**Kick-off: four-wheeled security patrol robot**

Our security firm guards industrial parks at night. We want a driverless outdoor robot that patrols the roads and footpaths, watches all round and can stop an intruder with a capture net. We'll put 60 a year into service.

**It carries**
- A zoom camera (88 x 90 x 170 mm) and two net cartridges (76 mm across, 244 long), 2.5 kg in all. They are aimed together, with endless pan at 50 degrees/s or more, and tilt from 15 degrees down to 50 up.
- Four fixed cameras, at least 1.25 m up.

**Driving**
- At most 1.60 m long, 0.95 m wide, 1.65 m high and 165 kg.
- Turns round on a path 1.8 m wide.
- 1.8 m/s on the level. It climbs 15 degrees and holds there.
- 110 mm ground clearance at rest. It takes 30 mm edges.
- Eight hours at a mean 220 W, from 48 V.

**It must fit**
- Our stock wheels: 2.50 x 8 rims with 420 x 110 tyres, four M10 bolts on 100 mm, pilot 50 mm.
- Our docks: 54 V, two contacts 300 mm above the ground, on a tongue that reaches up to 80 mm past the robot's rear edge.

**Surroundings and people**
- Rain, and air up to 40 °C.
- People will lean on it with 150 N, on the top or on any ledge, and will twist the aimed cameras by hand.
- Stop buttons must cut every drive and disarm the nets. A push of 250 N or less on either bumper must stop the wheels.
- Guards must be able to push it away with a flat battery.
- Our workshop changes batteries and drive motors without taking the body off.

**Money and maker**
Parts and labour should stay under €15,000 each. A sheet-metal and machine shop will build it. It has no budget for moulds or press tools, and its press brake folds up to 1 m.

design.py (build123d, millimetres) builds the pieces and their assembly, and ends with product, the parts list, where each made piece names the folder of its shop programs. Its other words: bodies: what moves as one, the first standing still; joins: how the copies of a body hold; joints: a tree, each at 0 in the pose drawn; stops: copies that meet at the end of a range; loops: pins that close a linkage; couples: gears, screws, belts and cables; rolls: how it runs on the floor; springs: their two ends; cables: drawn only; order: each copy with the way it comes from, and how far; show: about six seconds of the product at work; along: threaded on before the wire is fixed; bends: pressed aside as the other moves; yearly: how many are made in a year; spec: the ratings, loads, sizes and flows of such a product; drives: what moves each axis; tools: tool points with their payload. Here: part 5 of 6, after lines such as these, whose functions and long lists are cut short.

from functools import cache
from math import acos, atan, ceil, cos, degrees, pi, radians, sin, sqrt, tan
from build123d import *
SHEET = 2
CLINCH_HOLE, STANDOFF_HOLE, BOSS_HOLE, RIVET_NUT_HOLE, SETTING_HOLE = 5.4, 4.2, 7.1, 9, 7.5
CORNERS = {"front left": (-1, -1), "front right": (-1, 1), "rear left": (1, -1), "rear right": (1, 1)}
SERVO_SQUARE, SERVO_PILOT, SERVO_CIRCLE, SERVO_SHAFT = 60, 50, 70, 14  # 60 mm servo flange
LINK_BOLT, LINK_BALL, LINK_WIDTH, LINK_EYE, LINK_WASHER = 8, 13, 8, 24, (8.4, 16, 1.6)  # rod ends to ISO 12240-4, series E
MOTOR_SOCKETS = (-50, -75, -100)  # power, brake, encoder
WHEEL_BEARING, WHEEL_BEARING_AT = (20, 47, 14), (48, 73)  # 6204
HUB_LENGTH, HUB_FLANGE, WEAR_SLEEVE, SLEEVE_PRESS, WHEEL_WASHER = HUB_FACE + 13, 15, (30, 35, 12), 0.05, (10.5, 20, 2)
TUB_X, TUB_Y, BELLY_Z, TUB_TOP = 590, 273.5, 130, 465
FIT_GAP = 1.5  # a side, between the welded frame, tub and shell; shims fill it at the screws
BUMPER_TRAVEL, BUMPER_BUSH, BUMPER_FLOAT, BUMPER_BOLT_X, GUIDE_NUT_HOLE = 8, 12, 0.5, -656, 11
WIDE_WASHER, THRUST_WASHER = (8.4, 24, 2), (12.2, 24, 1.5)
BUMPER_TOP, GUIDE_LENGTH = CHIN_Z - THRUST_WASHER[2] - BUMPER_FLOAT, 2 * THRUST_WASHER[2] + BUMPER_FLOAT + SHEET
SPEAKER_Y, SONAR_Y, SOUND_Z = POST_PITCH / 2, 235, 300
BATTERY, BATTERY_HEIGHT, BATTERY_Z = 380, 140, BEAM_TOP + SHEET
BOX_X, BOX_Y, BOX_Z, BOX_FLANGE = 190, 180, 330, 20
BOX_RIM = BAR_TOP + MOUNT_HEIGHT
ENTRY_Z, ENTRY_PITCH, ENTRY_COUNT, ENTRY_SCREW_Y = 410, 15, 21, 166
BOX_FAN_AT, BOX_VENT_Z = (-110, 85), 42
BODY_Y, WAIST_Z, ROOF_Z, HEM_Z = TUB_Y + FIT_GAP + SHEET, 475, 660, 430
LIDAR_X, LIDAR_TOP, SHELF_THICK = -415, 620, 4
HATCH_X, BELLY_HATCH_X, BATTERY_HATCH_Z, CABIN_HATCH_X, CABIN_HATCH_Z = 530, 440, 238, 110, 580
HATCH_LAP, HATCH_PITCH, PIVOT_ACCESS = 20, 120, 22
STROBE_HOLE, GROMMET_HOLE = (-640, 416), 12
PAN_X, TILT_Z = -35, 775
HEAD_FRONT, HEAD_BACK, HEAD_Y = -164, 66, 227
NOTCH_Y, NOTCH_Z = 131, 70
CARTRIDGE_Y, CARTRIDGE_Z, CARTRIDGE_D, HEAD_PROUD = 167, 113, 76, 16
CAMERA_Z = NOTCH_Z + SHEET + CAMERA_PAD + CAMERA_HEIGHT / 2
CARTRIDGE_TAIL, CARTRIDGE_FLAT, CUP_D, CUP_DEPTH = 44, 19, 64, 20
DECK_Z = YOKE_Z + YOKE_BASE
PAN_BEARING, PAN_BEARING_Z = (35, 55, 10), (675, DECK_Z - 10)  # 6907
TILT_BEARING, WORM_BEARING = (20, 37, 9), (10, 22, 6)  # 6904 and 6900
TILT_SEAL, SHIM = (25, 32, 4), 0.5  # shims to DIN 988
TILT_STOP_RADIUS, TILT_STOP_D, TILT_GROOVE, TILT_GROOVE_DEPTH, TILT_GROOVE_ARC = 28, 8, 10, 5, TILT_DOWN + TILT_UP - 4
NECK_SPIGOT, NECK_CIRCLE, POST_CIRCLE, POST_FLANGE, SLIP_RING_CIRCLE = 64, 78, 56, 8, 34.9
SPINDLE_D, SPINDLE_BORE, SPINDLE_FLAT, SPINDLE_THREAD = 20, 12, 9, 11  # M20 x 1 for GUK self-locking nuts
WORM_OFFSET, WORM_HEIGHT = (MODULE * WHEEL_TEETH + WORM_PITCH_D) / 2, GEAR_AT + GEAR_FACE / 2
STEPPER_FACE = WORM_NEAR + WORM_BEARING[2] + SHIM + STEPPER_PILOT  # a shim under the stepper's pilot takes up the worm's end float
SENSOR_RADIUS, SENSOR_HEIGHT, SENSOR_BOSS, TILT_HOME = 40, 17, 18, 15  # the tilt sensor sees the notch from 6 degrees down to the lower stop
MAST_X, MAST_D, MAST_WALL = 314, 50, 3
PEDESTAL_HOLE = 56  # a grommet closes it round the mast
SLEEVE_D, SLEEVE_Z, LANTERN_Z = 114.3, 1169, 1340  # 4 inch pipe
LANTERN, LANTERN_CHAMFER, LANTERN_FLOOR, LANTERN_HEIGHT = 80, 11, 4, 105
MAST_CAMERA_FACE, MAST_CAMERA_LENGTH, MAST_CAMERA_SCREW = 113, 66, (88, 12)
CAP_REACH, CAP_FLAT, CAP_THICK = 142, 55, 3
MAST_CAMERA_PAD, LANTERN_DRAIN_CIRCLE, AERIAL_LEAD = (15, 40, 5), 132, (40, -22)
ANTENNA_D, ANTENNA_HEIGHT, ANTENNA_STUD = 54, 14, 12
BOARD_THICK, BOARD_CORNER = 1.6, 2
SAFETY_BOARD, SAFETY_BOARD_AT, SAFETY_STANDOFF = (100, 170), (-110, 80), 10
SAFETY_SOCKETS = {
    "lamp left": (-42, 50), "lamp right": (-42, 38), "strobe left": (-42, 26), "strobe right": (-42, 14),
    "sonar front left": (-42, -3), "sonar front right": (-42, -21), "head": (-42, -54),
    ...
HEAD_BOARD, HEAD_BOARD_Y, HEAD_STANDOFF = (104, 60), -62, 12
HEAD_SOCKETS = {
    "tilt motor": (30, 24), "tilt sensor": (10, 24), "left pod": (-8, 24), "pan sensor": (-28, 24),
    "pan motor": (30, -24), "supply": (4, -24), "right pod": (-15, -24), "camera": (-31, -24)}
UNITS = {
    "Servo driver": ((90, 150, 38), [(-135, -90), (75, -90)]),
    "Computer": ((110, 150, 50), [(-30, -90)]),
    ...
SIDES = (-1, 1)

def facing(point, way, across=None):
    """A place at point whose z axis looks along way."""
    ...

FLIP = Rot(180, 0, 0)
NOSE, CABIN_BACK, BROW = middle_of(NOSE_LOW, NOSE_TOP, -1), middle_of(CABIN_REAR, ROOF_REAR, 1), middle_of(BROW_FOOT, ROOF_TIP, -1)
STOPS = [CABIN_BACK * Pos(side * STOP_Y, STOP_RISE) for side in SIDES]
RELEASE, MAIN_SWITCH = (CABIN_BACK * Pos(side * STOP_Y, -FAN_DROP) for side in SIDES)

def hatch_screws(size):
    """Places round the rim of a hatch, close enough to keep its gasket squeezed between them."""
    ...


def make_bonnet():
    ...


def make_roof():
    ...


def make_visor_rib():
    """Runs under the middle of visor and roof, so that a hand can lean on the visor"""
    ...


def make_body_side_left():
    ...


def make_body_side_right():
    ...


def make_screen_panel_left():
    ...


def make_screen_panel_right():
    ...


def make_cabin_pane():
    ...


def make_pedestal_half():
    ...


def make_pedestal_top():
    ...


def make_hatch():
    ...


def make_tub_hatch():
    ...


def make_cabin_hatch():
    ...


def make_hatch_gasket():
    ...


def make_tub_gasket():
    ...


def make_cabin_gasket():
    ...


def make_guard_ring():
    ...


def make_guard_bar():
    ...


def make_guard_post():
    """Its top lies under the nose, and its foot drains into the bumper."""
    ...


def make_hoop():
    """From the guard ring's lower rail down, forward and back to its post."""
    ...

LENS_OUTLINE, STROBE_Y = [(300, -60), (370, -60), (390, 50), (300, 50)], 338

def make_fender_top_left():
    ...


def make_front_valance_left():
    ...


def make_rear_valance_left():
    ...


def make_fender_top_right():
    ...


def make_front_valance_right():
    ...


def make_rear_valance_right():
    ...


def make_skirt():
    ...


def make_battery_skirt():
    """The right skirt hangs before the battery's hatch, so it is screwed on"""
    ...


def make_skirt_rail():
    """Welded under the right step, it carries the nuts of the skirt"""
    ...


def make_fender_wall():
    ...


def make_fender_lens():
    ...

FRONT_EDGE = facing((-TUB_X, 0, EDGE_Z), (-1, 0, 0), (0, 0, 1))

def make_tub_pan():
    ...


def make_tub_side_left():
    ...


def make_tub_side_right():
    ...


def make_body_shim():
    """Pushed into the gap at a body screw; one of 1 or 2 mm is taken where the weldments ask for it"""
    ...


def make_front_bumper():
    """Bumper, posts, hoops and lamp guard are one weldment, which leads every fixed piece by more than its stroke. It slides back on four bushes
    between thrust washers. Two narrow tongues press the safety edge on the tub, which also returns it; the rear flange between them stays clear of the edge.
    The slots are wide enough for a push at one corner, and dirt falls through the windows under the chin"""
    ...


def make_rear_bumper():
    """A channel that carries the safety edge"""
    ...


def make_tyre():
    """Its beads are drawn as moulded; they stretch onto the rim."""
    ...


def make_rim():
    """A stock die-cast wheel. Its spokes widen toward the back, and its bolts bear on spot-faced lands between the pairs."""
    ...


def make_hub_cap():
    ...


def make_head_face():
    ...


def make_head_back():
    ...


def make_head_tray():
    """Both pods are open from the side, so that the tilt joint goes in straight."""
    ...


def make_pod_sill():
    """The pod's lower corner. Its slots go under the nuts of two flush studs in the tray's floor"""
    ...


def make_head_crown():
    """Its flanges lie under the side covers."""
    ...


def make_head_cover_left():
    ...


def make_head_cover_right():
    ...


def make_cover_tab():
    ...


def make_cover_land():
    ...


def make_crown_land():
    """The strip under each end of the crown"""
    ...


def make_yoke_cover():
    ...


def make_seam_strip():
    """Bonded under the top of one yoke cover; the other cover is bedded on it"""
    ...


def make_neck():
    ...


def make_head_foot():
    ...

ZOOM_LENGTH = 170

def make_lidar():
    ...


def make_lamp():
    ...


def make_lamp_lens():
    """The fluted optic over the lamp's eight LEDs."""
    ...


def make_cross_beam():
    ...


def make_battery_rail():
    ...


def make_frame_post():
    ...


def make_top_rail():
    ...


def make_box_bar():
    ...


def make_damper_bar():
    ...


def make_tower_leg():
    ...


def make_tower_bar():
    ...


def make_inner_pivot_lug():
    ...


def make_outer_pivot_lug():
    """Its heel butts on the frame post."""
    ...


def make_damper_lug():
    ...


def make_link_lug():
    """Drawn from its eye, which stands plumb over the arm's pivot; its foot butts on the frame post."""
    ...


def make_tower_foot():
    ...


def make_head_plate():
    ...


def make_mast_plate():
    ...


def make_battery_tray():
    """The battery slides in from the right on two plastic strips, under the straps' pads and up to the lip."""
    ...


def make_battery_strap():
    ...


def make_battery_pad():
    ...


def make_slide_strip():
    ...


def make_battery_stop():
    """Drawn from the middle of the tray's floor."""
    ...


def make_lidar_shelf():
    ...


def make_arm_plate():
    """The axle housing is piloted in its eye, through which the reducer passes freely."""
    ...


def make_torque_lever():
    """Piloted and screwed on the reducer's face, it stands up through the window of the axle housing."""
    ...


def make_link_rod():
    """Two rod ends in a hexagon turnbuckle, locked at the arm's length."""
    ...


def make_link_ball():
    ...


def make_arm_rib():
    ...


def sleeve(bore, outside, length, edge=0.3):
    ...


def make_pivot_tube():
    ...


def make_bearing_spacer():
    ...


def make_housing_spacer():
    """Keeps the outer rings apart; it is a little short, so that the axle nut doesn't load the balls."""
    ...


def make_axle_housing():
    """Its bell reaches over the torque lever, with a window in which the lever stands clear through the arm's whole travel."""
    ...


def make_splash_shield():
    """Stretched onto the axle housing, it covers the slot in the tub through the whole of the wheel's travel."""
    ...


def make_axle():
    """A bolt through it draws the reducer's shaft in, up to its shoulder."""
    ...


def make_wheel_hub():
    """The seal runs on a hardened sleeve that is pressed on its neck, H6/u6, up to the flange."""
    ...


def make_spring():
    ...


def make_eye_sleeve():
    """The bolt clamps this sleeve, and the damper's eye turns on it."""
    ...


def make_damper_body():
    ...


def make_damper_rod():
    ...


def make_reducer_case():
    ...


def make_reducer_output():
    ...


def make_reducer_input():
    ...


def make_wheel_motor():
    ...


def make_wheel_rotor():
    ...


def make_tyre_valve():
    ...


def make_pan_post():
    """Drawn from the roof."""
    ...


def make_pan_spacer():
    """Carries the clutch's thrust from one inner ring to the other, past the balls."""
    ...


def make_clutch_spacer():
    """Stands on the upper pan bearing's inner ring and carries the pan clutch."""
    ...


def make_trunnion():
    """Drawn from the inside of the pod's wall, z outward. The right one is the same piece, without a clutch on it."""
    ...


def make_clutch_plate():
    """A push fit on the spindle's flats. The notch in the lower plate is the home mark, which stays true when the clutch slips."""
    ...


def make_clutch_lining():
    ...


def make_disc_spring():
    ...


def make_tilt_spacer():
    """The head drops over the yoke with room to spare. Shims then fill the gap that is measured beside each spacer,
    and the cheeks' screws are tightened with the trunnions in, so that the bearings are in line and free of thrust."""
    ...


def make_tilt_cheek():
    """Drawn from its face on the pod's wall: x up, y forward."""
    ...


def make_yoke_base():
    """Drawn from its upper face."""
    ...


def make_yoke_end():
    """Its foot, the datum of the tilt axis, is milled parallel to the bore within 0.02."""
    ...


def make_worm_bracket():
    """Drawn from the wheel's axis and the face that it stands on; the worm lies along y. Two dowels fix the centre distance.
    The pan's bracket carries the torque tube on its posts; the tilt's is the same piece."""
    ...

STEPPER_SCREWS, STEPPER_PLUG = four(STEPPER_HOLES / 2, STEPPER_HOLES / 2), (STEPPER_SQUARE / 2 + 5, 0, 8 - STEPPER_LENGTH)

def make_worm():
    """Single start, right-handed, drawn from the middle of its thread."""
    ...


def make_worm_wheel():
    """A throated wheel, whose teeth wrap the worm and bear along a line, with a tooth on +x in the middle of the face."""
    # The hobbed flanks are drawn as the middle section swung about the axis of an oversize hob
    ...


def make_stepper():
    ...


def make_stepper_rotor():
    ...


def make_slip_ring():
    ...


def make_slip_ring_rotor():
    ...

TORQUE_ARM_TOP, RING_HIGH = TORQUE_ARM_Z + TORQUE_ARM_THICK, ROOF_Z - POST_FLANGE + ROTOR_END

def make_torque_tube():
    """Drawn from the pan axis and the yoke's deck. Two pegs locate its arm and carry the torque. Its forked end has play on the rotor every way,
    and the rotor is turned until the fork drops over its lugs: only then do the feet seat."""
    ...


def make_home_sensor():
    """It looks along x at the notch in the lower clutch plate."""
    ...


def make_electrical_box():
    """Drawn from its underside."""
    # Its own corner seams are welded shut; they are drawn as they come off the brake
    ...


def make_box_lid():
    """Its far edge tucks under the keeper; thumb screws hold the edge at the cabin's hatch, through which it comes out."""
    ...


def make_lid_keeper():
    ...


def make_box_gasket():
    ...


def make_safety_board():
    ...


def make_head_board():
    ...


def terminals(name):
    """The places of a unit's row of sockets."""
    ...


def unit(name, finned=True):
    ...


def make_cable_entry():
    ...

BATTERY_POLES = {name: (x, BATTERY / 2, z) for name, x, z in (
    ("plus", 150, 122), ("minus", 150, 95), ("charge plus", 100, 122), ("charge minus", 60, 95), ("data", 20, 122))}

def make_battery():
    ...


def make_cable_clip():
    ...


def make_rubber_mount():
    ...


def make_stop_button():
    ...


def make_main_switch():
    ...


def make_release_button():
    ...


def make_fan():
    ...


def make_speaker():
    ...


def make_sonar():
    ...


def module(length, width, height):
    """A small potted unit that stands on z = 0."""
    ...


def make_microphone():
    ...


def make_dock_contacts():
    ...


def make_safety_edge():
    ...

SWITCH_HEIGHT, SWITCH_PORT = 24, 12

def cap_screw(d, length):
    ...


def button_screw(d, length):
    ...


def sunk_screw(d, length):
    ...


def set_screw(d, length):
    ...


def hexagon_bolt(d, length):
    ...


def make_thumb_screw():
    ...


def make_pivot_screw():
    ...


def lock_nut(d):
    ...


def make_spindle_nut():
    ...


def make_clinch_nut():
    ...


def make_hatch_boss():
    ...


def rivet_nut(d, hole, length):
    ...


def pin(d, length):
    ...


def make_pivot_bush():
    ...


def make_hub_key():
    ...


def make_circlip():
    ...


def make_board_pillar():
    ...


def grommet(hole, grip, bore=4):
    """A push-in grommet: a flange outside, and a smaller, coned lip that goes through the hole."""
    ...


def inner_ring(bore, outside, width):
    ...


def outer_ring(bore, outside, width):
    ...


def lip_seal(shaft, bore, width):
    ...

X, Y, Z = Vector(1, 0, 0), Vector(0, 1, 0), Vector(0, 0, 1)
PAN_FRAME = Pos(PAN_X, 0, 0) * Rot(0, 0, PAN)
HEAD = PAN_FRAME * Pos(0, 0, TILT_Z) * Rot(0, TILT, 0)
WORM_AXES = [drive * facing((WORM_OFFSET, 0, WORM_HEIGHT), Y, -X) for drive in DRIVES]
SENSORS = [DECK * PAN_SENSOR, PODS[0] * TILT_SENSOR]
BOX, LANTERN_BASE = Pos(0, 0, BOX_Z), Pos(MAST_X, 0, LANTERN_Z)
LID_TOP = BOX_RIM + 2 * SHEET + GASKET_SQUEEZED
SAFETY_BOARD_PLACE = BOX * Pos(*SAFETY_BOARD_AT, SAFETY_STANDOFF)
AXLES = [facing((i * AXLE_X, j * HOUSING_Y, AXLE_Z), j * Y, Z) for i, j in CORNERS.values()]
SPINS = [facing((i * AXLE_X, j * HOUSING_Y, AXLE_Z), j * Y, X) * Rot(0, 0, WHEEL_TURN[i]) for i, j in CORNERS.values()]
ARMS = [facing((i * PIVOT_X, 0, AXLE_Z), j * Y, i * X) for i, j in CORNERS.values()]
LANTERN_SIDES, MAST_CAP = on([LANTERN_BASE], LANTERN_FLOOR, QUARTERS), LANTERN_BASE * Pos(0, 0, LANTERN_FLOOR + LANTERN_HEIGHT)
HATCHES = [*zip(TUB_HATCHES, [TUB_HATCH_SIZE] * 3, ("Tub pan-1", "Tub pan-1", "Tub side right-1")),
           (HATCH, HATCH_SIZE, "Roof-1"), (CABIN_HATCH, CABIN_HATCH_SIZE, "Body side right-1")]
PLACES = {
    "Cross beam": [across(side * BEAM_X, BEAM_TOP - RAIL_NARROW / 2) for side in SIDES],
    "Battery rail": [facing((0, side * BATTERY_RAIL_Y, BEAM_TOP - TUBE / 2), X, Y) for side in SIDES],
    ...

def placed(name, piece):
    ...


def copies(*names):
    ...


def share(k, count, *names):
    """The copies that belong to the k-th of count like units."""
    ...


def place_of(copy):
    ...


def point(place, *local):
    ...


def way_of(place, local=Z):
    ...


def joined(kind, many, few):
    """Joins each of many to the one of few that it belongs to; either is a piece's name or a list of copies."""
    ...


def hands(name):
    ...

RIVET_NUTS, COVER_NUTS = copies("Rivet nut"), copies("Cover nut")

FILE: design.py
NUT_PANELS = [panel for name, count in (("Pod sill", 3), ("Cover tab", 2), ("Crown land", 2), ("Head crown", 2)) for panel in copies(name) for _ in range(count)]
# Screws without a self-locking nut get thread locker. The head foot, the covers of head and yoke, the lamps, the dock plate, the screws of
# the mast cap and the mast in its pedestal are bedded on non-setting sealant. Neither is listed as a join
# Steel is MAG welded, aluminium TIG welded; outside seams are ground flush before painting. Lugs and ribs are welded about gauge spacers.
WELDS = [
    ("Battery rail", ["Cross beam-1"]), ("Battery rail", ["Cross beam-2"]), ("Frame post", "Cross beam"), ("Frame post", copies("Top rail") * 2),
    (copies("Box bar", "Damper bar"), ["Top rail-1"]), (copies("Box bar", "Damper bar"), ["Top rail-2"]),
    ("Inner pivot lug", "Cross beam"), ("Outer pivot lug", "Cross beam"), ("Outer pivot lug", "Frame post"),
    ("Damper lug", "Damper bar"), ("Link lug", "Frame post"), ("Arm plate", "Pivot tube"), ("Arm rib", "Pivot tube"),
    (hands("Tub side"), "Tub pan"), ("Visor rib", "Roof"), ("Visor rib", "Bonnet"),
    ("Guard post", "Front bumper"), ("Hoop", "Guard post"), ("Hoop", "Guard ring"), ("Guard bar", "Guard ring"),
    ("Tower leg", "Tower foot"), ("Tower leg", copies("Tower bar") * 2), ("Tower bar", "Head plate"), ("Tower bar", "Mast plate"),
    (hands("Body side"), "Roof"), (hands("Body side"), "Bonnet"), (hands("Screen panel"), "Roof"), (hands("Screen panel"), "Bonnet"),
    (hands("Screen panel"), hands("Body side")), ("Bonnet", "Roof"), ("Pedestal half", "Roof"), ("Pedestal half", "Pedestal top"), (["Pedestal half-1"], ["Pedestal half-2"]),
    ("Fender wall", hands("Fender top")), (copies("Skirt", "Skirt rail"), hands("Fender top")),
    (hands("Front valance"), hands("Fender top")), (hands("Rear valance"), hands("Fender top")),
    (copies("Head face", "Head back"), "Head tray"), ("Crown land", copies("Head face", "Head back")), ("Cover tab", "Head face"), ("Cover land", "Head back"),
    (copies("Mast flange", "Mast plug"), "Mast tube"), (copies("Mast collar", "Lantern floor"), "Mast sleeve"), ("Lantern wall", "Lantern floor"),
    ("Lantern wall", copies("Lantern wall")[1:] + ["Lantern wall-1"])]
BOSS_PANELS = [panel for _, size, panel in HATCHES for _ in hatch_screws(size)]
# Seats for bought parts are drawn at the nominal size. Bearings sit on k5 and in N7; bushes, seals, dowels and clinch parts
# bring their own oversize or knurl. The tyres' beads are also held by their air pressure
PRESSED = [
    ("Pivot bush", "Pivot tube"), ("Wheel bearing outer", "Axle housing"), ("Wheel bearing inner", "Axle"), ("Axle seal", "Axle housing"), ("Tyre", "Rim"),
    ("Tray nut", "Battery tray"), ("Skirt nut", "Skirt rail"), ("Splash shield", "Axle housing"), ("Wear sleeve", "Wheel hub"),
    (copies("Lid boss", "Keeper boss", "Unit nut", "Standoff"), "Electrical box"), ("Hatch boss", BOSS_PANELS), ("Lamp stud", "Bonnet"), ("Sill stud", "Head tray"),
    ("Cover nut", NUT_PANELS), ("Bracket dowel", ["Yoke base-1", "Tilt cheek-1"]), ("Pan bearing outer", "Neck"), ("Pan bearing inner", "Pan post"),
    ("Pan seal", "Neck"), ("Yoke dowel", "Yoke base"), ("Tilt bearing outer", "Tilt cheek"), ("Tilt seal", "Tilt cheek"), ("Worm bearing inner", "Worm")]
# Panes, lenses, seals and sensor holders are bedded in polyurethane; the other units come with their own foam tape.
BONDED = [
    ("Cabin pane", hands("Screen panel")), ("Fender lens", hands("Fender top")), ("Radio antenna", "Cabin pane"), ("Strobe", "Fender lens"),
    ("Sonar", "Tub pan"), ("Safety edge", ["Rear bumper-1", "Tub pan-1"]), ("Lamp lens", "Lamp"), (share(0, 2, "Thrust washer"), "Tub pan"),
    ("Camera seal", copies("Lantern wall", "Head face")), ("Cartridge seal", "Head face"), ("Cap gasket", "Mast cap"),
    ("Battery pad", "Battery strap"), ("Slide strip", "Battery tray"), ("Cable clip", ["Damper bar-1"]), ("Seam strip", ["Yoke cover-1"]), ("Cartridge cup", "Head back")]
CRIMPED = [
    (RIVET_NUTS[:4], "Cross beam"), (RIVET_NUTS[4:8], "Cross beam"), (RIVET_NUTS[8:16], "Top rail"), (RIVET_NUTS[16:20], "Box bar"),
    (RIVET_NUTS[20:], ["Box bar-1", "Damper bar-2", "Damper bar-1"]), ("Guide nut", "Tub pan")]
SNAPPED = [("Hub cap", "Rim"), ("Edge grommet", "Tub pan"), ("Strobe grommet", hands("Tub side")), ("Blind grommet", hands("Tub side") * 2),
           ("Mast grommet", "Pedestal top"), ("Antenna grommet", "Lantern floor"), ("Tyre valve", "Rim")]
JOINS = [join for kind, pairs in (("weld", WELDS), ("press", PRESSED), ("glue", BONDED), ("crimp", CRIMPED), ("snap", SNAPPED))
         for pair in pairs for join in joined(kind, *pair)]


# ---------------------------------------------------------------- order of assembly

def put(what, way=None, travel=40):
    what = what if isinstance(what, list) else copies(what) if what in PLACES else [what]
    return [{"put": what, **({"from": way, "travel": travel} if way is not None else {})}]


def lead(what, *moves):
    return [{"put": what if isinstance(what, list) else [what], "path": list(moves)}]


def insert(what, travel=25, sense=1):
    """Steps that bring each copy in along its own axis."""
    ways = {}
    for copy in copies(what) if isinstance(what, str) else what:
        ways.setdefault(tuple(round(v, 6) for v in way_of(place_of(copy), sense * Z)), []).append(copy)
    return [step for way, some in ways.items() for step in put(some, way, travel)]


def group(name, *steps):
    return [{"group": name, "steps": sum(steps, [])}]


def bearing(name, n):
    return [f"{name} bearing outer-{n}", f"{name} bearing inner-{n}"]


def of_hatches(name, in_tub):
    """The bosses or screws of the tub's hatches, or else of the shell's."""
    return [copy for copy, panel in zip(copies(name), BOSS_PANELS) if panel.startswith("Tub") == in_tub]


def frame_steps():
    return sum([
        put("Cross beam-1"), put("Battery rail", X), put("Cross beam-2", X), put("Outer pivot lug", Z), put("Inner pivot lug", Z), put("Frame post", Z),
        put("Top rail", Z), put("Box bar", Z), put("Damper bar", Z), put("Damper lug", -Z), insert("Link lug"), insert("Rivet nut", 16), put("Cable clip", -Z),
        group("tray", put("Battery tray"), insert("Tray nut"), put("Slide strip", Z)), lead("@tray", 100 * Z, 800 * X)], [])


def suspension_steps(k, corner, end):
    mine = lambda *names: share(k, 4, *names)
    (lug_washer, lever_washer), (lug_nut, lever_nut) = mine("Link washer"), mine("Link nut")
    out = way_of(ARMS[k])
    return sum([
        put(mine("Damper body", "Damper rod", "Spring", "Eye sleeve"), end * X, 120), insert(mine("Upper damper bolt"), 50), insert(mine("Damper nut"), 14),
        group(f"{corner} arm", put(mine("Pivot tube")), put(mine("Arm plate"), out), put(mine("Arm rib"), -out, 70), insert(mine("Pivot bush"))),
        lead(f"@{corner} arm", 15 * (end * X - Z), -150 * Z), insert(mine("Pivot screw"), 120), insert(mine("Lower damper bolt"), 50),
        group(f"{corner} link", put(mine("Link rod", "Link ball")), insert(mine("Lever bolt"), 35), put(lever_washer, -out), put(mine("Torque lever"), -out), put(lever_nut, -out)),
        put(lug_washer, out), put(f"@{corner} link", out), insert(mine("Lug bolt"), 35), insert([lug_nut], 14)], [])


def tub_steps():
    return sum([
        group("tub", put("Tub pan"), put("Tub side left", -Y), put("Tub side right", Y), insert("Guide nut"), insert(of_hatches("Hatch boss", True), 10, -1),
              put("Rear bumper", X), insert("Safety edge"), insert(share(1, 2, "Bumper washer")), insert(share(1, 2, "Bumper bolt")), insert("Bumper nut", 16),
              insert(share(0, 2, "Thrust washer")), insert("Edge grommet"), insert("Speaker", sense=-1), insert("Speaker screw"),
              insert("Sonar", sense=-1), put("Dock contacts", X), insert("Dock screw")),
        put("@tub", -Z, 350), insert("Belly screw"), put(share(0, 2, "Body shim"), Z), insert("Blind grommet")], [])


def drive_steps(k, corner):
    mine = lambda *names: share(k, 4, *names)
    out = way_of(AXLES[k])
    # Reducer and motor come up through the belly's hatch, one after the other, as they do in service.
    return sum([
        lead(mine("Reducer case", "Reducer input", "Reducer output"), -90 * out, -160 * Z), insert(mine("Reducer screw"), 45),
        group(f"{corner} axle", put(mine("Axle housing")), put(bearing("Wheel", 2 * k + 1), out, 70), put(mine("Bearing spacer", "Housing spacer"), out, 60),
              put(bearing("Wheel", 2 * k + 2), out), put(mine("Circlip"), out), put(mine("Axle seal"), out), put(mine("Axle"), -out, 150),
              lead(mine("Hub key"), 3.6 * way_of(SPINS[k], X), 70 * out)),
        put(f"@{corner} axle", out, 70), insert(mine("Housing screw"), 45),
        put(mine("Splash shield"), out, 125), group(f"{corner} hub", put(mine("Wheel hub")), put(mine("Wear sleeve"), -out)), put(f"@{corner} hub", out, 70),
        put(mine("Axle washer"), out), put(mine("Axle nut"), out), put(mine("Draw bolt"), out, 130),
        lead(mine("Wheel motor", "Wheel rotor"), -31 * out, -160 * Z),
        *[lead(share(2 * k + n, 8, "Motor screw"), -25 * out, -15 * side * way_of(AXLES[k], Y), -160 * Z) for n, side in enumerate(SIDES)]], [])


def wheel_steps(k, corner):
    mine = lambda *names: share(k, 4, *names)
    out = way_of(AXLES[k])
    return sum([
        group(f"{corner} wheel", put(mine("Rim")), lead(mine("Tyre valve"), -10 * way_of(PLACES["Tyre valve"][k]), -70 * out), put(mine("Tyre"), out, 100)),
        put(f"@{corner} wheel", out, 100), insert(mine("Wheel washer")), insert(mine("Wheel bolt"), 50), put(mine("Hub cap"), out)], [])


def electrics_steps():
    return sum([
        *[lead(share(k, 2, "Battery strap"), 60 * Z, -side * 92 * X, 260 * Z) for k, side in enumerate(SIDES)],
        *[lead(share(k, 2, "Strap screw"), 20 * Z, side * 60 * X, 300 * Z) for k, side in enumerate(SIDES)], put("Battery pad", -Z, 10),
        put("Battery", Y, 620), put("Battery stop", Y, 100), insert("Tray screw"),
        insert("Tub gasket", 6), insert("Tub hatch", 6), insert(of_hatches("Hatch screw", True), 7), insert("Rubber mount"),
        group("electrical box", put("Electrical box"), insert(copies("Lid boss", "Keeper boss"), 10, -1), put("Standoff", -Z), insert("Unit nut"),
              insert("Cable entry"), insert("Entry screw"), put(copies(*UNITS), Z, 150), insert("Unit screw"), put("Safety board", Z, 150), insert(copies("Board screw")[:5]),
              put("Fan-3", Z, 100), insert(copies("Fan screw")[4:]), put("Box gasket", Z), put("Lid keeper", Z), insert("Lid screw")),
        put("@electrical box", Z, 150), insert("Mount screw"),
        group("tower", put("Head plate"), put("Tower bar", -Z), put("Mast plate", Z), put("Tower leg", -Z), put("Tower foot", -Z)),
        put("@tower", Z), insert("Tower screw"),
        group("lidar", put("Lidar shelf"), put("Lidar", Z), insert("Lidar screw")), put("@lidar", Z), insert("Shelf screw"),
        group("mast", put("Mast tube"), put("Mast flange", -Z), put("Mast plug", Z)), put("@mast", Z), insert("Mast screw")], [])


def body_steps():
    nose = way_of(NOSE)
    steps = [
        group("shell", put("Roof"), put("Visor rib", -Z), put("Bonnet", -X), put("Screen panel left", -Y), put("Screen panel right", Y),
              put("Body side left", -Y), put("Body side right", Y),
              put("Pedestal half-1", Z), put("Pedestal half-2", X + Y), put("Pedestal top", Z), insert(of_hatches("Hatch boss", False), 10, -1),
              put("Lamp stud", nose), *[put(share(k, 2, "Lamp", "Lamp lens"), -nose, 15) for k in (0, 1)], insert("Lamp nut"),
              insert(["Cabin pane-1"], 10, -1), insert(["Cabin pane-2"], 10), insert("Radio antenna"), insert("Microphone"), insert("Brow screw"),
              insert(copies("Stop button", "Main switch", "Release button"), 45), insert("Panel nut", 42),
              insert(copies("Fan")[:2], sense=-1), insert(copies("Fan screw")[:4])),
        put("@shell", Z, 850), put("Mast grommet", Z, 500), put(share(1, 2, "Body shim"), -Z),
        group("skirt rail", put("Skirt rail"), insert("Skirt nut"))]
    for k, (hand, side, skirt) in enumerate(zip(("left", "right"), SIDES, ("Skirt", "@skirt rail"))):
        steps += [
            group(f"{hand} fender", put(f"Fender top {hand}"), put(f"Fender wall-{k + 1}", -side * Y), put(skirt, side * Y),
                  put(f"Front valance {hand}", side * Y), put(f"Rear valance {hand}", side * Y), put(f"Fender lens-{k + 1}", X), put(f"Strobe-{k + 1}", X)),
            put(f"@{hand} fender", Z, 250)]
    return sum(steps + [insert("Body screw"), insert("Strobe grommet"), put("Battery skirt", Y), insert("Skirt screw"),
                        lead("Box lid-1", 10 * Y, 10 * Z, CABIN_HATCH_X * X, 65 * Z, 520 * Y),
                        lead("Thumb screw-1", 10 * Z, CABIN_HATCH_X * X, 65 * Z, 120 * Y), lead(copies("Thumb screw")[1:], 75 * Z, 120 * Y),
                        put("Hatch gasket", Z), put("Hatch", Z), insert("Cabin gasket"), insert("Cabin hatch"), insert(of_hatches("Hatch screw", False))], [])


def bumper_steps():
    nose = way_of(NOSE)
    return sum([
        group("bumper", put("Front bumper"), put("Guard post", Z), put("Hoop", -X), put("Guard ring", Z), put("Guard bar", nose)), put("@bumper", -X, 150),
        insert("Bumper bush"), insert(share(1, 2, "Thrust washer")), insert(share(0, 2, "Bumper washer")), insert(share(0, 2, "Bumper bolt"))], [])


def worm_drive(k, name):
    mine = lambda *names: share(k, 2, *names)
    back = way_of(WORM_AXES[k])
    return (group(f"{name} worm", put(mine("Worm")), put(bearing("Worm", 2 * k + 1), -back), put(bearing("Worm", 2 * k + 2), back), put(mine("Worm shim"), back),
                  put(mine("Stepper", "Stepper rotor"), back), insert(mine("Worm set screw")))
            + group(f"{name} drive", put(mine("Worm bracket")), put(f"@{name} worm", back, 70), insert(mine("Stepper screw"), 14)))


def clutch(n):
    """The copies of a slip clutch, from the shoulder outward."""
    return [f"Clutch plate-{2 * n - 1}", f"Clutch lining-{2 * n - 1}", f"Worm wheel-{n}", f"Clutch lining-{2 * n}", f"Clutch plate-{2 * n}", f"Disc spring-{n}", f"Clutch nut-{n}"]

def head_steps():
    ahead, right, up = way_of(HEAD, -X), way_of(HEAD, Y), way_of(HEAD)
    rear = way_of(PAN_FRAME, X)
    cheeks = [group(f"cheek {n}", put(f"Tilt cheek-{n}"), put(bearing("Tilt", n), side * right), put(f"Tilt seal-{n}", -side * right), put(f"Tilt spacer-{n}", -side * right))
              for n, side in enumerate(SIDES, 1)]
    return sum([
        group("post", put("Pan post"), put("Head foot", Z, 110), insert("Post screw"), put(copies("Slip ring", "Slip ring rotor"), -Z), insert("Slip ring screw")),
        put("@post", Z), insert("Foot screw"),
        group("neck", put("Neck"), put(bearing("Pan", 1), -Z), put("Pan spacer", Z), put(bearing("Pan", 2), Z), put("Pan seal", -Z)), put("@neck", Z, 100),
        group("yoke", put("Yoke base"), put("Yoke dowel", Z), put("Yoke end", Z), insert("Yoke screw")), put("@yoke", Z, 60), insert("Neck screw"),
        put("Clutch spacer", Z, 60), put("Home sensor-1", Z), insert(["Sensor screw-1"], 30), *[put(copy, Z) for copy in clutch(1)],
        worm_drive(0, "pan"), put("@pan drive", rear, 60), insert(share(0, 2, "Bracket dowel"), 60), insert("Pan bracket screw", 50),
        put("Torque tube", Z, 100), insert("Torque tube screw"),
        insert("Board pillar"), put("Head board", Z, 90), insert(copies("Board screw")[5:]),
        *cheeks,
        *[group(panel.lower(), put(panel), insert([nut for nut, owner in zip(COVER_NUTS, NUT_PANELS) if owner == panel], 10)) for panel in dict.fromkeys(NUT_PANELS)],
        group("head", put("Head tray"), put("Sill stud", -up), put("Head face", ahead), put("Head back", -ahead),
              *[put(f"@cover tab-{n}", -ahead) for n in (1, 2)], put("Cover land", ahead), *[put(f"@crown land-{n}", up) for n in (1, 2)], put("Cartridge cup", ahead),
              insert(["Camera seal-5", *copies("Cartridge seal")]), put("Camera pad", right, 100), put("Zoom camera", ahead, 170), insert("Zoom screw"),
              put("@cheek 1", right), put("@cheek 2", -right), insert("Cheek screw", 110)),
        put("@head", Z, 120), put("Tilt shim", -rear, 200), insert("Trunnion", 150),
        *[lead(f"Spindle nut-{n}", -12 * side * right, 10 * Z, -230 * rear) for n, side in enumerate(SIDES, 1)], insert("Trunnion set screw", 50),
        insert("Tilt stop screw", 130), *[put(copy, -right, 110) for copy in ("Home sensor-2", "Sensor screw-2", *clutch(2))],
        worm_drive(1, "tilt"), lead("@tilt drive", 7 * up, -100 * right), insert(share(1, 2, "Bracket dowel"), 110), insert("Tilt bracket screw", 110),
        *[put(f"@pod sill-{n}", side * right, 70) for n, side in enumerate(SIDES, 1)], insert("Sill nut", 220),
        *[put(share(k, 2, "Net cartridge", "Cartridge cap"), ahead, 240) for k in (0, 1)], insert("Cartridge screw"),
        group("rear yoke cover", put("Yoke cover-1"), put("Seam strip", -Z)), lead("@rear yoke cover", 130 * rear, 300 * right),
        put("Yoke cover-2", -rear, 200), insert("Yoke cover screw"),
        put("@head crown-1", up), put("Head cover left", -right, 150), put("Head cover right", right, 150), insert("Cover screw")], [])


def mast_steps():
    return sum([
        group("lantern", put("Mast sleeve"), put("Mast collar", -Z), put("Lantern floor", Z), *[put(wall, Z, 110) for wall in copies("Lantern wall")],
              put("Cap pillar", Z, 110), insert(copies("Pillar screw")[:4]), insert("Antenna grommet"), insert(copies("Camera seal")[:4], 10),
              put("Mast camera pad", Z), insert("Mast camera", 60), insert("Mast camera screw")),
        put("@lantern", Z), insert("Collar screw", 300), put("Camera switch", Z, 110), insert("Switch screw", 110),
        group("cap", put("Mast cap"), put("Cap gasket", -Z), put("Satellite antenna", Z), insert("Antenna nut")), put("@cap", Z), insert(copies("Pillar screw")[4:])], [])


ORDER = sum([
    frame_steps(), *[suspension_steps(k, corner, CORNERS[corner][0]) for k, corner in enumerate(CORNERS)], tub_steps(),
    *[drive_steps(k, corner) for k, corner in enumerate(CORNERS)], electrics_steps(), *[wheel_steps(k, corner) for k, corner in enumerate(CORNERS)],
    body_steps(), bumper_steps(), head_steps(), mast_steps()], [])


# ---------------------------------------------------------------- cables

def cable(d, *marks, body="frame", finish="black rubber"):
    """A cable round the corners in marks. A body's name hands it over to that body in a free loop round the next corner."""
    corners = []
    for mark in marks:
        if isinstance(mark, str):
            body = mark
        else:
            corners.append((body, Vector(mark)))
    legs = [b - a for (_, a), (_, b) in zip(corners, corners[1:])]
    through = [[*corners[0], legs[0].normalized()]]
    for (before, _), (after, corner), come, go in zip(corners, corners[1:], legs, legs[1:]):
        reach = 3.3 * d * tan(radians(come.get_angle(go)) / 2)
        if before != after:
            reach = max(reach, 0.5 * min(come.length, go.length))
        if reach > 1:
            through += [[before, corner - come.normalized() * reach, come.normalized()], [after, corner + go.normalized() * reach, go.normalized()]]
        else:
            through += [[after, corner, go.normalized()]]
    return {"d": d, "finish": finish, "through": through + [[*corners[-1], legs[-1].normalized()]]}


def plug(place, z=0, reach=25):
    """From the face of a socket straight out along its axis."""
    return [point(place, 0, 0, z), point(place, 0, 0, z + reach)]


# Ready-made leads go into the box through the split entry frames, and those of shell and fenders part at in-line plugs. The zoom camera's
# Ethernet has 10 mm M8 plugs, which go through the torque tube and the trunnion first; the other leads follow with crimped contacts and get their housings after.
# Plugs and crimp lugs are left out: a cable ends on its socket, or on the board inside it
def socket(name, number, copy=0, level=ENTRY_Z):
    """From a socket in the electrical box up to the level at which its cable runs."""
    if name == "Safety board":
        top = point(SAFETY_BOARD_PLACE, *SAFETY_SOCKETS[number], BOARD_THICK)
    else:
        top = (PLACES[name][copy] * terminals(name)[number]).position
    return [top, Vector(top.X, top.Y, level)]


def outward(end, hole, x, *target):
    """From a socket through a hole of the front (-1) or rear (1) cable entry, as far as x."""
    y = (hole - (ENTRY_COUNT - 1) / 2) * ENTRY_PITCH
    return [*socket(*target), (end * (BOX_X - 22), y, ENTRY_Z), (end * x, y, ENTRY_Z)]


def link(d, source, target, finish="black rubber"):
    """A lead between two sockets inside the electrical box."""
    return cable(d, *socket(*source, level=ENTRY_Z + 25), *socket(*target, level=ENTRY_Z + 25)[::-1], finish=finish)


def in_yoke(*corners):
    return [point(PAN_FRAME, *corner) for corner in corners]


def in_head(*corners):
    return [point(HEAD, *corner) for corner in corners]


def head_socket(name, level):
    x, y = HEAD_SOCKETS[name]
    return in_yoke((x, y + HEAD_BOARD_Y, DECK_Z + HEAD_STANDOFF + BOARD_THICK), (x, y + HEAD_BOARD_Y, level))


POD_LANE = 208


def through_trunnion(side, x, z):
    return [*in_yoke((x, side * 72, TILT_Z + z)), "head", *in_yoke((x, side * POD_LANE, TILT_Z + z))]


RED, BLUE, ORANGE, GREY = "red rubber", "blue rubber", "orange rubber", "grey rubber"
POLES = {name: facing(point(PLACES["Battery"][0], *spot), Y) for name, spot in BATTERY_POLES.items()}
POLE_REACH = 38
LANE_Y = BATTERY / 2 + POLE_REACH
SWITCH_LUGS = [MAIN_SWITCH * Pos(side * 5, 0) * FLIP for side in SIDES]
RING_LOW, RING_LOOP = ROOF_Z - POST_FLANGE - 2, 798
CABLES = [
    cable(7, *plug(POLES["plus"], 12, POLE_REACH), (290, LANE_Y, POLES["plus"].position.Z), (300, 160, 390), *plug(SWITCH_LUGS[1], 40, 85)[::-1], finish=RED),
    cable(7, *outward(1, 17, 270, "Fuse block", 6), *plug(SWITCH_LUGS[0], 40, 60)[::-1], finish=RED),
    cable(7, *outward(1, 11, 250, "Fuse block", 0), (250, ENTRY_PITCH, 280), (260, LANE_Y, POLES["minus"].position.Z), *plug(POLES["minus"], 12, POLE_REACH)[::-1]),
    cable(6, *outward(1, 16, 250, "Charge diode", 2), (250, 6 * ENTRY_PITCH, 330), (250, LANE_Y, 330), (BATTERY_POLES["charge plus"][0], LANE_Y, 330),
          *plug(POLES["charge plus"], 12, POLE_REACH)[::-1], finish=RED),
    cable(6, *outward(1, 4, 300, "Charge diode", 0), (500, 5, SOUND_Z), (TUB_X, 5, SOUND_Z), finish=RED),
    cable(6, *plug(POLES["charge minus"], 12, POLE_REACH), (BATTERY_POLES["charge minus"][0], LANE_Y, 350), (270, LANE_Y, 350), (320, -5, SOUND_Z), (TUB_X, -5, SOUND_Z)),
    cable(4, *outward(1, 12, 275, "Computer", 2), (275, 2 * ENTRY_PITCH, 380), (275, LANE_Y, 380), (BATTERY_POLES["data"][0], LANE_Y, 380),
          *plug(POLES["data"], 12, POLE_REACH)[::-1], finish=GREY),
    link(6, ("Fuse block", 5), ("Contactor", 2), RED),
    *[link(3, ("Contactor", n), ("Precharge relay", n), RED) for n in (0, 2)],
    link(3, ("Safety board", "precharge"), ("Precharge relay", 1), GREY),
    link(4, ("Safety board", "standby"), ("Standby battery", 6), GREY),
    *[link(5, ("Contactor", 0), ("Servo driver", 11, n), RED) for n in (0, 1)],
    *[link(5, ("Fuse block", 1), ("Servo driver", 10, n)) for n in (0, 1)],
    *[link(4, ("Fuse block", n), (name, 0), GREY) for n, name in enumerate(("Converter 24 V", "Converter 12 V", "Converter 5 V"), 2)],
    link(4, ("Converter 24 V", 3), ("Safety board", "supply"), GREY),
    link(4, ("Converter 12 V", 2), ("Computer", 11), GREY),
    link(3, ("Converter 12 V", 4), ("Router", 6), GREY),
    link(3, ("Converter 5 V", 1), ("Computer", 10), GREY),
    link(3, ("Safety board", "contactor"), ("Contactor", 1), GREY),
    cable(3, *socket("Safety board", "fan box", level=BOX_Z + BOX_FAN_AT[1] - 30), *plug(PLACES["Fan"][2], -25, -35)[::-1], finish=GREY),
    link(3, ("Safety board", "link"), ("Computer", 9), GREY),
    link(4, ("Router", 0), ("Computer", 8), BLUE),
    *[link(4, ("Servo driver", 0, n), ("Computer", n), GREY) for n in (0, 1)],
    cable(5, *outward(-1, 8, 305, "Computer", 6), (-305, -30, 490), (LIDAR_X + 51, -30, 490), finish=BLUE),
    cable(3, *outward(-1, 12, 295, "Computer", 5), *plug(PLACES["Microphone"][0], 10, 30)[::-1]),
    cable(3, *outward(1, 9, MAST_X, "Computer", 7), (MAST_X, -ENTRY_PITCH, 580), (MAST_X, -5.5, 620), (MAST_X, -5.5, SLEEVE_Z + 60),
          *[point(LANTERN_BASE, *AERIAL_LEAD, z) for z in (-40, 85)], point(LANTERN_BASE, 0, 0, 85), point(MAST_CAP, 0, 0, CAP_THICK - ANTENNA_STUD)),
    cable(3, *outward(1, 8, 550, "Safety board", "rear edge"), *plug(PLACES["Safety edge"][0], 0, -90)[::-1], finish=GREY),
    cable(3, *outward(-1, 10, 550, "Safety board", "front edge"), *plug(FRONT_EDGE, 0, -40)[::-1], finish=GREY),
    cable(3, *outward(1, 3, 270, "Safety board", "release"), *plug(RELEASE, -40, -40)[::-1], finish=GREY),
    *[link(4, ("Safety board", f"{end} limits"), ("Servo driver", 1, n), GREY) for n, end in enumerate(("front", "rear"))],
    cable(5, *outward(1, 10, 330, "Router", 2), (330, 0, 580), (MAST_X, 0, 620), (MAST_X, 0, LANTERN_Z + LANTERN_FLOOR), finish=BLUE),
    *[cable(4, point(place, MAST_CAMERA_FACE - MAST_CAMERA_LENGTH, 0, 75), *plug(place * Pos(SWITCH_PORT, 0), SWITCH_HEIGHT, 75 - SWITCH_HEIGHT)[::-1], finish=BLUE)
      for place in LANTERN_SIDES],

    *[cable(4, *outward(-1, hole, 270, *target), (-270, y, 590), (PAN_X, y, 590), (PAN_X, y, RING_LOW), finish=colour)
      for hole, y, target, colour in ((9, -2.1, ("Safety board", "head"), GREY), (11, 2.1, ("Router", 1), BLUE))],
    cable(4, *in_yoke((0, -2.1, RING_HIGH), (0, -2.1, RING_LOOP)), *head_socket("supply", RING_LOOP)[::-1], body="yoke", finish=GREY),
    cable(4, *head_socket("pan motor", 788), *in_yoke((30, 20, 788), (-35, 45, 765), (-35, STEPPER_FACE - STEPPER_PLUG[2], DECK_Z + WORM_HEIGHT)), point(PLACES["Stepper"][0], *STEPPER_PLUG), body="yoke"),
    cable(3, *head_socket("pan sensor", 768), *plug(SENSORS[0] * Pos(8, 0), SENSOR_HEIGHT, 35)[::-1], body="yoke", finish=GREY),
    cable(4, *head_socket("tilt motor", TILT_Z), *through_trunnion(-1, -2.5, -1.5), *in_head((-45, -200, -4), (STEPPER_PLUG[2] - STEPPER_FACE, -156, -14)),
          point(PLACES["Stepper"][1], *STEPPER_PLUG), body="yoke"),
    cable(3, *head_socket("tilt sensor", TILT_Z), *through_trunnion(-1, 2.5, -1.5), *plug(SENSORS[1] * Pos(8, 0), SENSOR_HEIGHT, POD_LANE - NOTCH_Y - SHEET - SENSOR_HEIGHT)[::-1], body="yoke", finish=GREY),
    *[cable(3, *head_socket(name, level), *through_trunnion(side, 0, 3), *in_head((0, side * POD_LANE, 52), (20, side * CARTRIDGE_Y, 74)),
            *in_head((20, side * CARTRIDGE_Y, CARTRIDGE_Z - CARTRIDGE_TAIL / 2)), body="yoke", finish=GREY) for name, level, side in (("left pod", TILT_Z, -1), ("right pod", 792, 1))],
    *[cable(d, *start, *through_trunnion(1, x, -1.5), *in_head((lane, POD_LANE, 40), (lane, 150, 58), (lane, 122, 100), (lane, 4 * x, CAMERA_Z),
                                                               (HEAD_FRONT - HEAD_PROUD + ZOOM_LENGTH, 4 * x, CAMERA_Z)), body="yoke", finish=colour)
      for d, start, x, lane, colour in ((4, in_yoke((0, 2.1, RING_HIGH), (0, 2.1, RING_LOOP), (-8, 26, RING_LOOP), (-10, 52, TILT_Z - 1.5)), -2.5, 14, BLUE),
                                        (3, head_socket("camera", 786), 2.5, 30, GREY))]]

for k, side in enumerate(SIDES):
    hand, hole = ("left", "right")[k], lambda n: n if side < 0 else ENTRY_COUNT - 1 - n
    CABLES += [
        cable(3, *outward(-1, hole(0), 560, "Safety board", f"strobe {hand}"), *[(STROBE_HOLE[0], side * y, STROBE_HOLE[1]) for y in (230, STROBE_Y)],
              point(PLACES["Strobe"][k], 0, 0, 12), finish=GREY),
        cable(4, *outward(-1, hole(1), 560, "Safety board", f"lamp {hand}"), *plug(PLACES["Lamp"][k], -24, -40)[::-1], finish=GREY),
        cable(3, *outward(-1, hole(2), 500, "Safety board", f"sonar front {hand}"), *plug(PLACES["Sonar"][k], -22, -50)[::-1], finish=GREY),
        cable(4, *outward(-1, hole(3), 500, "Computer", 3 + k), *plug(PLACES["Speaker"][k], -36, -40)[::-1]),
        cable(3, *outward(-1, hole(4), 265, "Router", 4 + k), (-265, side * 110, 520), *plug(PLACES["Radio antenna"][k], 6)[::-1]),
        cable(3, *outward(1, hole(0), 470, "Safety board", f"sonar rear {hand}"), *plug(PLACES["Sonar"][2 + k], -22, -40)[::-1], finish=GREY),
        cable(4, *outward(1, hole(1), 285, "Safety board", f"stop {hand}"), *plug(STOPS[k], -40, -60)[::-1], finish=GREY),
        cable(3, *outward(1, hole(2), 315, "Safety board", f"fan {hand}"), *plug(PLACES["Fan"][k], -25, -70)[::-1], finish=GREY)]

for k, (corner, (end, side)) in enumerate(CORNERS.items()):
    power, encoder = (("Servo driver", number + 4 * (side > 0), k // 2) for number in (2, 4))
    for n, (d, colour, target) in enumerate(((7, ORANGE, power), (4, GREY, ("Safety board", f"brake {corner}")), (5, "green rubber", encoder))):
        top = point(PLACES["Wheel motor"][k], SERVO_SQUARE / 2 + 14, 0, MOTOR_SOCKETS[n])
        way = outward(end, 5 + n if side < 0 else ENTRY_COUNT - 6 - n, 285, *target)
        CABLES.append(cable(d, top, top + 32 * Z, "frame", (end * 285, top.Y, top.Z + 32), *way[::-1], body=f"{corner} gearmotor", finish=colour))


if __name__ == "__main__":
    assembly = Compound(children=[
        *placed("Cross beam", make_cross_beam()),  # Cross beam
        *placed("Battery rail", make_battery_rail()),  # Battery rail
        *placed("Frame post", make_frame_post()),  # Frame post
        *placed("Top rail", make_top_rail()),  # Top rail
        *placed("Box bar", make_box_bar()),  # Box bar
        *placed("Damper bar", make_damper_bar()),  # Damper bar
        *placed("Inner pivot lug", make_inner_pivot_lug()),  # Inner pivot lug
        *placed("Outer pivot lug", make_outer_pivot_lug()),  # Outer pivot lug
        *placed("Damper lug", make_damper_lug()),  # Damper lug
        *placed("Link lug", make_link_lug()),  # Link lug
        *placed("Rivet nut", rivet_nut(6, RIVET_NUT_HOLE, 14)),  # Rivet nut
        *placed("Arm plate", make_arm_plate()),  # Arm plate
        *placed("Pivot tube", make_pivot_tube()),  # Pivot tube
        *placed("Arm rib", make_arm_rib()),  # Arm rib
        *placed("Pivot bush", make_pivot_bush()),  # Pivot bush
        *placed("Pivot screw", make_pivot_screw()),  # Pivot screw
        *placed("Damper body", make_damper_body()),  # Damper body
        *placed("Damper rod", make_damper_rod()),  # Damper rod
        *placed("Spring", make_spring()),  # Spring
        *placed("Eye sleeve", make_eye_sleeve()),  # Eye sleeve
        *placed("Lower damper bolt", cap_screw(10, 40)),  # Lower damper bolt
        *placed("Upper damper bolt", cap_screw(10, 45)),  # Upper damper bolt
        *placed("Damper nut", lock_nut(10)),  # Damper nut
        *placed("Axle housing", make_axle_housing()),  # Axle housing
        *placed("Wheel bearing outer", outer_ring(*WHEEL_BEARING)),  # Wheel bearing outer
        *placed("Wheel bearing inner", inner_ring(*WHEEL_BEARING)),  # Wheel bearing inner
        *placed("Bearing spacer", make_bearing_spacer()),  # Bearing spacer
        *placed("Housing spacer", make_housing_spacer()),  # Housing spacer
        *placed("Circlip", make_circlip()),  # Circlip
        *placed("Axle seal", lip_seal(WEAR_SLEEVE[1], WHEEL_BEARING[1], 7)),  # Axle seal
        *placed("Splash shield", make_splash_shield()),  # Splash shield
        *placed("Axle", make_axle()),  # Axle
        *placed("Hub key", make_hub_key()),  # Hub key
        *placed("Wheel hub", make_wheel_hub()),  # Wheel hub
        *placed("Wear sleeve", sleeve(*WEAR_SLEEVE, 0.6)),  # Wear sleeve
        *placed("Axle washer", sleeve(17, 30, 3, 0)),  # Axle washer
        *placed("Axle nut", lock_nut(16)),  # Axle nut
        *placed("Draw bolt", cap_screw(6, 120)),  # Draw bolt
        *placed("Housing screw", cap_screw(6, 30)),  # Housing screw
        *placed("Reducer screw", sunk_screw(6, 20)),  # Reducer screw
        *placed("Reducer case", make_reducer_case()),  # Reducer case
        *placed("Reducer output", make_reducer_output()),  # Reducer output
        *placed("Reducer input", make_reducer_input()),  # Reducer input
        *placed("Wheel motor", make_wheel_motor()),  # Wheel motor
        *placed("Wheel rotor", make_wheel_rotor()),  # Wheel rotor
        *placed("Motor screw", cap_screw(5, 20)),  # Motor screw
        *placed("Torque lever", make_torque_lever()),  # Torque lever
        *placed("Link rod", make_link_rod()),  # Link rod
        *placed("Link ball", make_link_ball()),  # Link ball
        *placed("Link washer", sleeve(*LINK_WASHER, 0)),  # Link washer
        *placed("Lug bolt", hexagon_bolt(LINK_BOLT, 25)),  # Lug bolt
        *placed("Lever bolt", hexagon_bolt(LINK_BOLT, 30)),  # Lever bolt
        *placed("Link nut", lock_nut(LINK_BOLT)),  # Link nut
        *placed("Rim", make_rim()),  # Rim
        *placed("Tyre", make_tyre()),  # Tyre
        *placed("Tyre valve", make_tyre_valve()),  # Tyre valve
        *placed("Wheel washer", sleeve(*WHEEL_WASHER, 0)),  # Wheel washer
        *placed("Wheel bolt", cap_screw(10, 30)),  # Wheel bolt
        *placed("Hub cap", make_hub_cap()),  # Hub cap
        *placed("Tub pan", make_tub_pan()),  # Tub pan
        *placed("Tub side left", make_tub_side_left()),  # Tub side left
        *placed("Tub side right", make_tub_side_right()),  # Tub side right
        *placed("Tub gasket", make_tub_gasket()),  # Tub gasket
        *placed("Tub hatch", make_tub_hatch()),  # Tub hatch
        *placed("Blind grommet", grommet(PIVOT_ACCESS, SHEET, 0)),  # Blind grommet
        *placed("Guard post", make_guard_post()),  # Guard post
        *placed("Hoop", make_hoop()),  # Hoop
        *placed("Belly screw", button_screw(6, 16)),  # Belly screw
        *placed("Front bumper", make_front_bumper()),  # Front bumper
        *placed("Rear bumper", make_rear_bumper()),  # Rear bumper
        *placed("Bumper bush", sleeve(8.2, BUMPER_BUSH, GUIDE_LENGTH, 0)),  # Bumper bush
        *placed("Guide nut", rivet_nut(8, GUIDE_NUT_HOLE, 16)),  # Guide nut
        *placed("Thrust washer", sleeve(*THRUST_WASHER, 0)),  # Thrust washer
        *placed("Bumper washer", sleeve(*WIDE_WASHER, 0)),  # Bumper washer
        *placed("Bumper bolt", cap_screw(8, 20)),  # Bumper bolt
        *placed("Bumper nut", lock_nut(8)),  # Bumper nut
        *placed("Safety edge", make_safety_edge()),  # Safety edge
        *placed("Edge grommet", grommet(GROMMET_HOLE, 2 * SHEET)),  # Edge grommet
        *placed("Speaker", make_speaker()),  # Speaker
        *placed("Speaker screw", button_screw(4, 8)),  # Speaker screw
        *placed("Sonar", make_sonar()),  # Sonar
        *placed("Dock contacts", make_dock_contacts()),  # Dock contacts
        *placed("Dock screw", button_screw(4, 8)),  # Dock screw
        *placed("Battery tray", make_battery_tray()),  # Battery tray
        *placed("Slide strip", make_slide_strip()),  # Slide strip
        *placed("Battery", make_battery()),  # Battery
        *placed("Battery strap", make_battery_strap()),  # Battery strap
        *placed("Battery pad", make_battery_pad()),  # Battery pad
        *placed("Battery stop", make_battery_stop()),  # Battery stop
        *placed("Tray nut", make_clinch_nut()),  # Tray nut
        *placed("Tray screw", button_screw(4, 8)),  # Tray screw
        *placed("Cable clip", make_cable_clip()),  # Cable clip
        *placed("Strap screw", cap_screw(6, 16)),  # Strap screw
        *placed("Rubber mount", make_rubber_mount()),  # Rubber mount
        *placed("Mount screw", cap_screw(6, 8)),  # Mount screw
        *placed("Electrical box", make_electrical_box()),  # Electrical box
        *placed("Servo driver", unit("Servo driver")),  # Servo driver
        *placed("Computer", unit("Computer")),  # Computer
        *placed("Router", unit("Router", finned=False)),  # Router
        *placed("Converter 24 V", unit("Converter 24 V")),  # Converter 24 V
        *placed("Converter 12 V", unit("Converter 12 V")),  # Converter 12 V
        *placed("Converter 5 V", unit("Converter 5 V", finned=False)),  # Converter 5 V
        *placed("Charge diode", unit("Charge diode")),  # Charge diode
        *placed("Contactor", unit("Contactor", finned=False)),  # Contactor
        *placed("Precharge relay", unit("Precharge relay", finned=False)),  # Precharge relay
        *placed("Standby battery", unit("Standby battery", finned=False)),  # Standby battery
        *placed("Fuse block", unit("Fuse block", finned=False)),  # Fuse block
        *placed("Unit nut", make_clinch_nut()),  # Unit nut
        *placed("Unit screw", button_screw(4, 8)),  # Unit screw
        *placed("Standoff", sleeve(3, STANDOFF_HOLE, SAFETY_STANDOFF, 0)),  # Standoff
        *placed("Safety board", make_safety_board()),  # Safety board
        *placed("Board screw", cap_screw(3, 6)),  # Board screw
        *placed("Cable entry", make_cable_entry()),  # Cable entry
        *placed("Entry screw", button_screw(4, 8)),  # Entry screw
        *placed("Box gasket", make_box_gasket()),  # Box gasket
        *placed("Box lid", make_box_lid()),  # Box lid
        *placed("Lid boss", make_hatch_boss()),  # Lid boss
        *placed("Keeper boss", sleeve(4, BOSS_HOLE, LID_TOP - BOX_RIM, 0)),  # Keeper boss
        *placed("Lid keeper", make_lid_keeper()),  # Lid keeper
        *placed("Lid screw", button_screw(4, 6)),  # Lid screw
        *placed("Thumb screw", make_thumb_screw()),  # Thumb screw
        *placed("Tower foot", make_tower_foot()),  # Tower foot
        *placed("Tower leg", make_tower_leg()),  # Tower leg
        *placed("Tower bar", make_tower_bar()),  # Tower bar
        *placed("Head plate", make_head_plate()),  # Head plate
        *placed("Mast plate", make_mast_plate()),  # Mast plate
        *placed("Tower screw", cap_screw(6, 25)),  # Tower screw
        *placed("Lidar shelf", make_lidar_shelf()),  # Lidar shelf
        *placed("Lidar", make_lidar()),  # Lidar
        *placed("Lidar screw", cap_screw(5, 12)),  # Lidar screw
        *placed("Shelf screw", cap_screw(6, 16)),  # Shelf screw
        *placed("Visor rib", make_visor_rib()),  # Visor rib
        *placed("Roof", make_roof()),  # Roof
        *placed("Bonnet", make_bonnet()),  # Bonnet
        *placed("Body side left", make_body_side_left()),  # Body side left
        *placed("Body side right", make_body_side_right()),  # Body side right
        *placed("Screen panel left", make_screen_panel_left()),  # Screen panel left
        *placed("Screen panel right", make_screen_panel_right()),  # Screen panel right
        *placed("Fender top left", make_fender_top_left()),  # Fender top left
        *placed("Fender top right", make_fender_top_right()),  # Fender top right
        *placed("Front valance left", make_front_valance_left()),  # Front valance left
        *placed("Front valance right", make_front_valance_right()),  # Front valance right
        *placed("Rear valance left", make_rear_valance_left()),  # Rear valance left
        *placed("Rear valance right", make_rear_valance_right()),  # Rear valance right
        *placed("Pedestal half", make_pedestal_half()),  # Pedestal half
        *placed("Pedestal top", make_pedestal_top()),  # Pedestal top
        *placed("Cabin pane", make_cabin_pane()),  # Cabin pane
        *placed("Radio antenna", module(70, 24, 6)),  # Radio antenna
        *placed("Microphone", make_microphone()),  # Microphone
        *placed("Brow screw", button_screw(4, 8)),  # Brow screw
        *placed("Lamp", make_lamp()),  # Lamp
        *placed("Lamp lens", make_lamp_lens()),  # Lamp lens
        *placed("Lamp stud", pin(4, 12)),  # Lamp stud
        *placed("Lamp nut", lock_nut(4)),  # Lamp nut
        *placed("Guard ring", make_guard_ring()),  # Guard ring
        *placed("Guard bar", make_guard_bar()),  # Guard bar
        *placed("Stop button", make_stop_button()),  # Stop button
        *placed("Main switch", make_main_switch()),  # Main switch
        *placed("Release button", make_release_button()),  # Release button
        *placed("Panel nut", sleeve(22, 29, 5, 0)),  # Panel nut
        *placed("Fan", make_fan()),  # Fan
        *placed("Fan screw", button_screw(4, 10)),  # Fan screw
        *placed("Hatch boss", make_hatch_boss()),  # Hatch boss
        *placed("Cabin gasket", make_cabin_gasket()),  # Cabin gasket
        *placed("Cabin hatch", make_cabin_hatch()),  # Cabin hatch
        *placed("Hatch gasket", make_hatch_gasket()),  # Hatch gasket
        *placed("Hatch", make_hatch()),  # Hatch
        *placed("Hatch screw", button_screw(4, 6)),  # Hatch screw
        *placed("Skirt", make_skirt()),  # Skirt
        *placed("Battery skirt", make_battery_skirt()),  # Battery skirt
        *placed("Skirt rail", make_skirt_rail()),  # Skirt rail
        *placed("Skirt nut", make_clinch_nut()),  # Skirt nut
        *placed("Skirt screw", button_screw(4, 8)),  # Skirt screw
        *placed("Fender wall", make_fender_wall()),  # Fender wall
        *placed("Fender lens", make_fender_lens()),  # Fender lens
        *placed("Strobe", module(44, 80, 12)),  # Strobe
        *placed("Strobe grommet", grommet(GROMMET_HOLE, 3 * SHEET + FIT_GAP)),  # Strobe grommet
        *placed("Mast grommet", grommet(PEDESTAL_HOLE, SHEET, MAST_D)),  # Mast grommet
        *placed("Body shim", make_body_shim()),  # Body shim
        *placed("Body screw", button_screw(6, 20)),  # Body screw
        *placed("Head foot", make_head_foot()),  # Head foot
        *placed("Foot screw", button_screw(5, 16)),  # Foot screw
        *placed("Pan post", make_pan_post()),  # Pan post
        *placed("Post screw", sunk_screw(5, 12)),  # Post screw
        *placed("Slip ring", make_slip_ring()),  # Slip ring
        *placed("Slip ring rotor", make_slip_ring_rotor()),  # Slip ring rotor
        *placed("Slip ring screw", cap_screw(3, 8)),  # Slip ring screw
        *placed("Neck", make_neck()),  # Neck
        *placed("Pan seal", lip_seal(40, 55, 7)),  # Pan seal
        *placed("Pan bearing outer", outer_ring(*PAN_BEARING)),  # Pan bearing outer
        *placed("Pan bearing inner", inner_ring(*PAN_BEARING)),  # Pan bearing inner
        *placed("Pan spacer", make_pan_spacer()),  # Pan spacer
        *placed("Yoke base", make_yoke_base()),  # Yoke base
        *placed("Neck screw", sunk_screw(4, 16)),  # Neck screw
        *placed("Yoke end", make_yoke_end()),  # Yoke end
        *placed("Yoke dowel", pin(4, 16)),  # Yoke dowel
        *placed("Yoke screw", button_screw(5, 20)),  # Yoke screw
        *placed("Yoke cover", make_yoke_cover()),  # Yoke cover
        *placed("Seam strip", make_seam_strip()),  # Seam strip
        *placed("Yoke cover screw", button_screw(4, 10)),  # Yoke cover screw
        *placed("Board pillar", make_board_pillar()),  # Board pillar
        *placed("Head board", make_head_board()),  # Head board
        *placed("Clutch spacer", make_clutch_spacer()),  # Clutch spacer
        *placed("Worm wheel", make_worm_wheel()),  # Worm wheel

        *placed("Clutch plate", make_clutch_plate()),  # Clutch plate
        *placed("Clutch lining", make_clutch_lining()),  # Clutch lining
        *placed("Disc spring", make_disc_spring()),  # Disc spring
        *placed("Clutch nut", make_spindle_nut()),  # Clutch nut
        *placed("Spindle nut", make_spindle_nut()),  # Spindle nut
        *placed("Worm bracket", make_worm_bracket()),  # Worm bracket
        *placed("Pan bracket screw", cap_screw(5, 12)),  # Pan bracket screw
        *placed("Tilt bracket screw", cap_screw(5, 16)),  # Tilt bracket screw
        *placed("Bracket dowel", pin(4, 12)),  # Bracket dowel
        *placed("Worm", make_worm()),  # Worm
        *placed("Worm shim", sleeve(16.1, WORM_BEARING[1] - 0.1, SHIM, 0)),  # Worm shim
        *placed("Worm set screw", set_screw(3, 4)),  # Worm set screw
        *placed("Worm bearing outer", outer_ring(*WORM_BEARING)),  # Worm bearing outer
        *placed("Worm bearing inner", inner_ring(*WORM_BEARING)),  # Worm bearing inner
        *placed("Stepper", make_stepper()),  # Stepper
        *placed("Stepper rotor", make_stepper_rotor()),  # Stepper rotor
        *placed("Stepper screw", cap_screw(3, 12)),  # Stepper screw
        *placed("Torque tube", make_torque_tube()),  # Torque tube
        *placed("Torque tube screw", cap_screw(3, 16)),  # Torque tube screw
        *placed("Home sensor", make_home_sensor()),  # Home sensor
        *placed("Sensor screw", cap_screw(3, 25)),  # Sensor screw
        *placed("Trunnion", make_trunnion()),  # Trunnion
        *placed("Trunnion set screw", set_screw(6, 12)),  # Trunnion set screw
        *placed("Tilt shim", sleeve(SPINDLE_D + 0.1, 28, SHIM, 0)),  # Tilt shim
        *placed("Tilt stop screw", cap_screw(TILT_STOP_D, 25)),  # Tilt stop screw
        *placed("Tilt spacer", make_tilt_spacer()),  # Tilt spacer
        *placed("Tilt cheek", make_tilt_cheek()),  # Tilt cheek
        *placed("Cheek screw", button_screw(4, 12)),  # Cheek screw
        *placed("Tilt bearing outer", outer_ring(*TILT_BEARING)),  # Tilt bearing outer
        *placed("Tilt bearing inner", inner_ring(*TILT_BEARING)),  # Tilt bearing inner
        *placed("Tilt seal", lip_seal(*TILT_SEAL)),  # Tilt seal
        *placed("Head tray", make_head_tray()),  # Head tray
        *placed("Head crown", make_head_crown()),  # Head crown
        *placed("Head cover left", make_head_cover_left()),  # Head cover left
        *placed("Head cover right", make_head_cover_right()),  # Head cover right
        *placed("Head face", make_head_face()),  # Head face
        *placed("Head back", make_head_back()),  # Head back
        *placed("Cover tab", make_cover_tab()),  # Cover tab
        *placed("Cover land", make_cover_land()),  # Cover land
        *placed("Crown land", make_crown_land()),  # Crown land
        *placed("Pod sill", make_pod_sill()),  # Pod sill
        *placed("Sill stud", pin(4, 12)),  # Sill stud
        *placed("Sill nut", lock_nut(4)),  # Sill nut
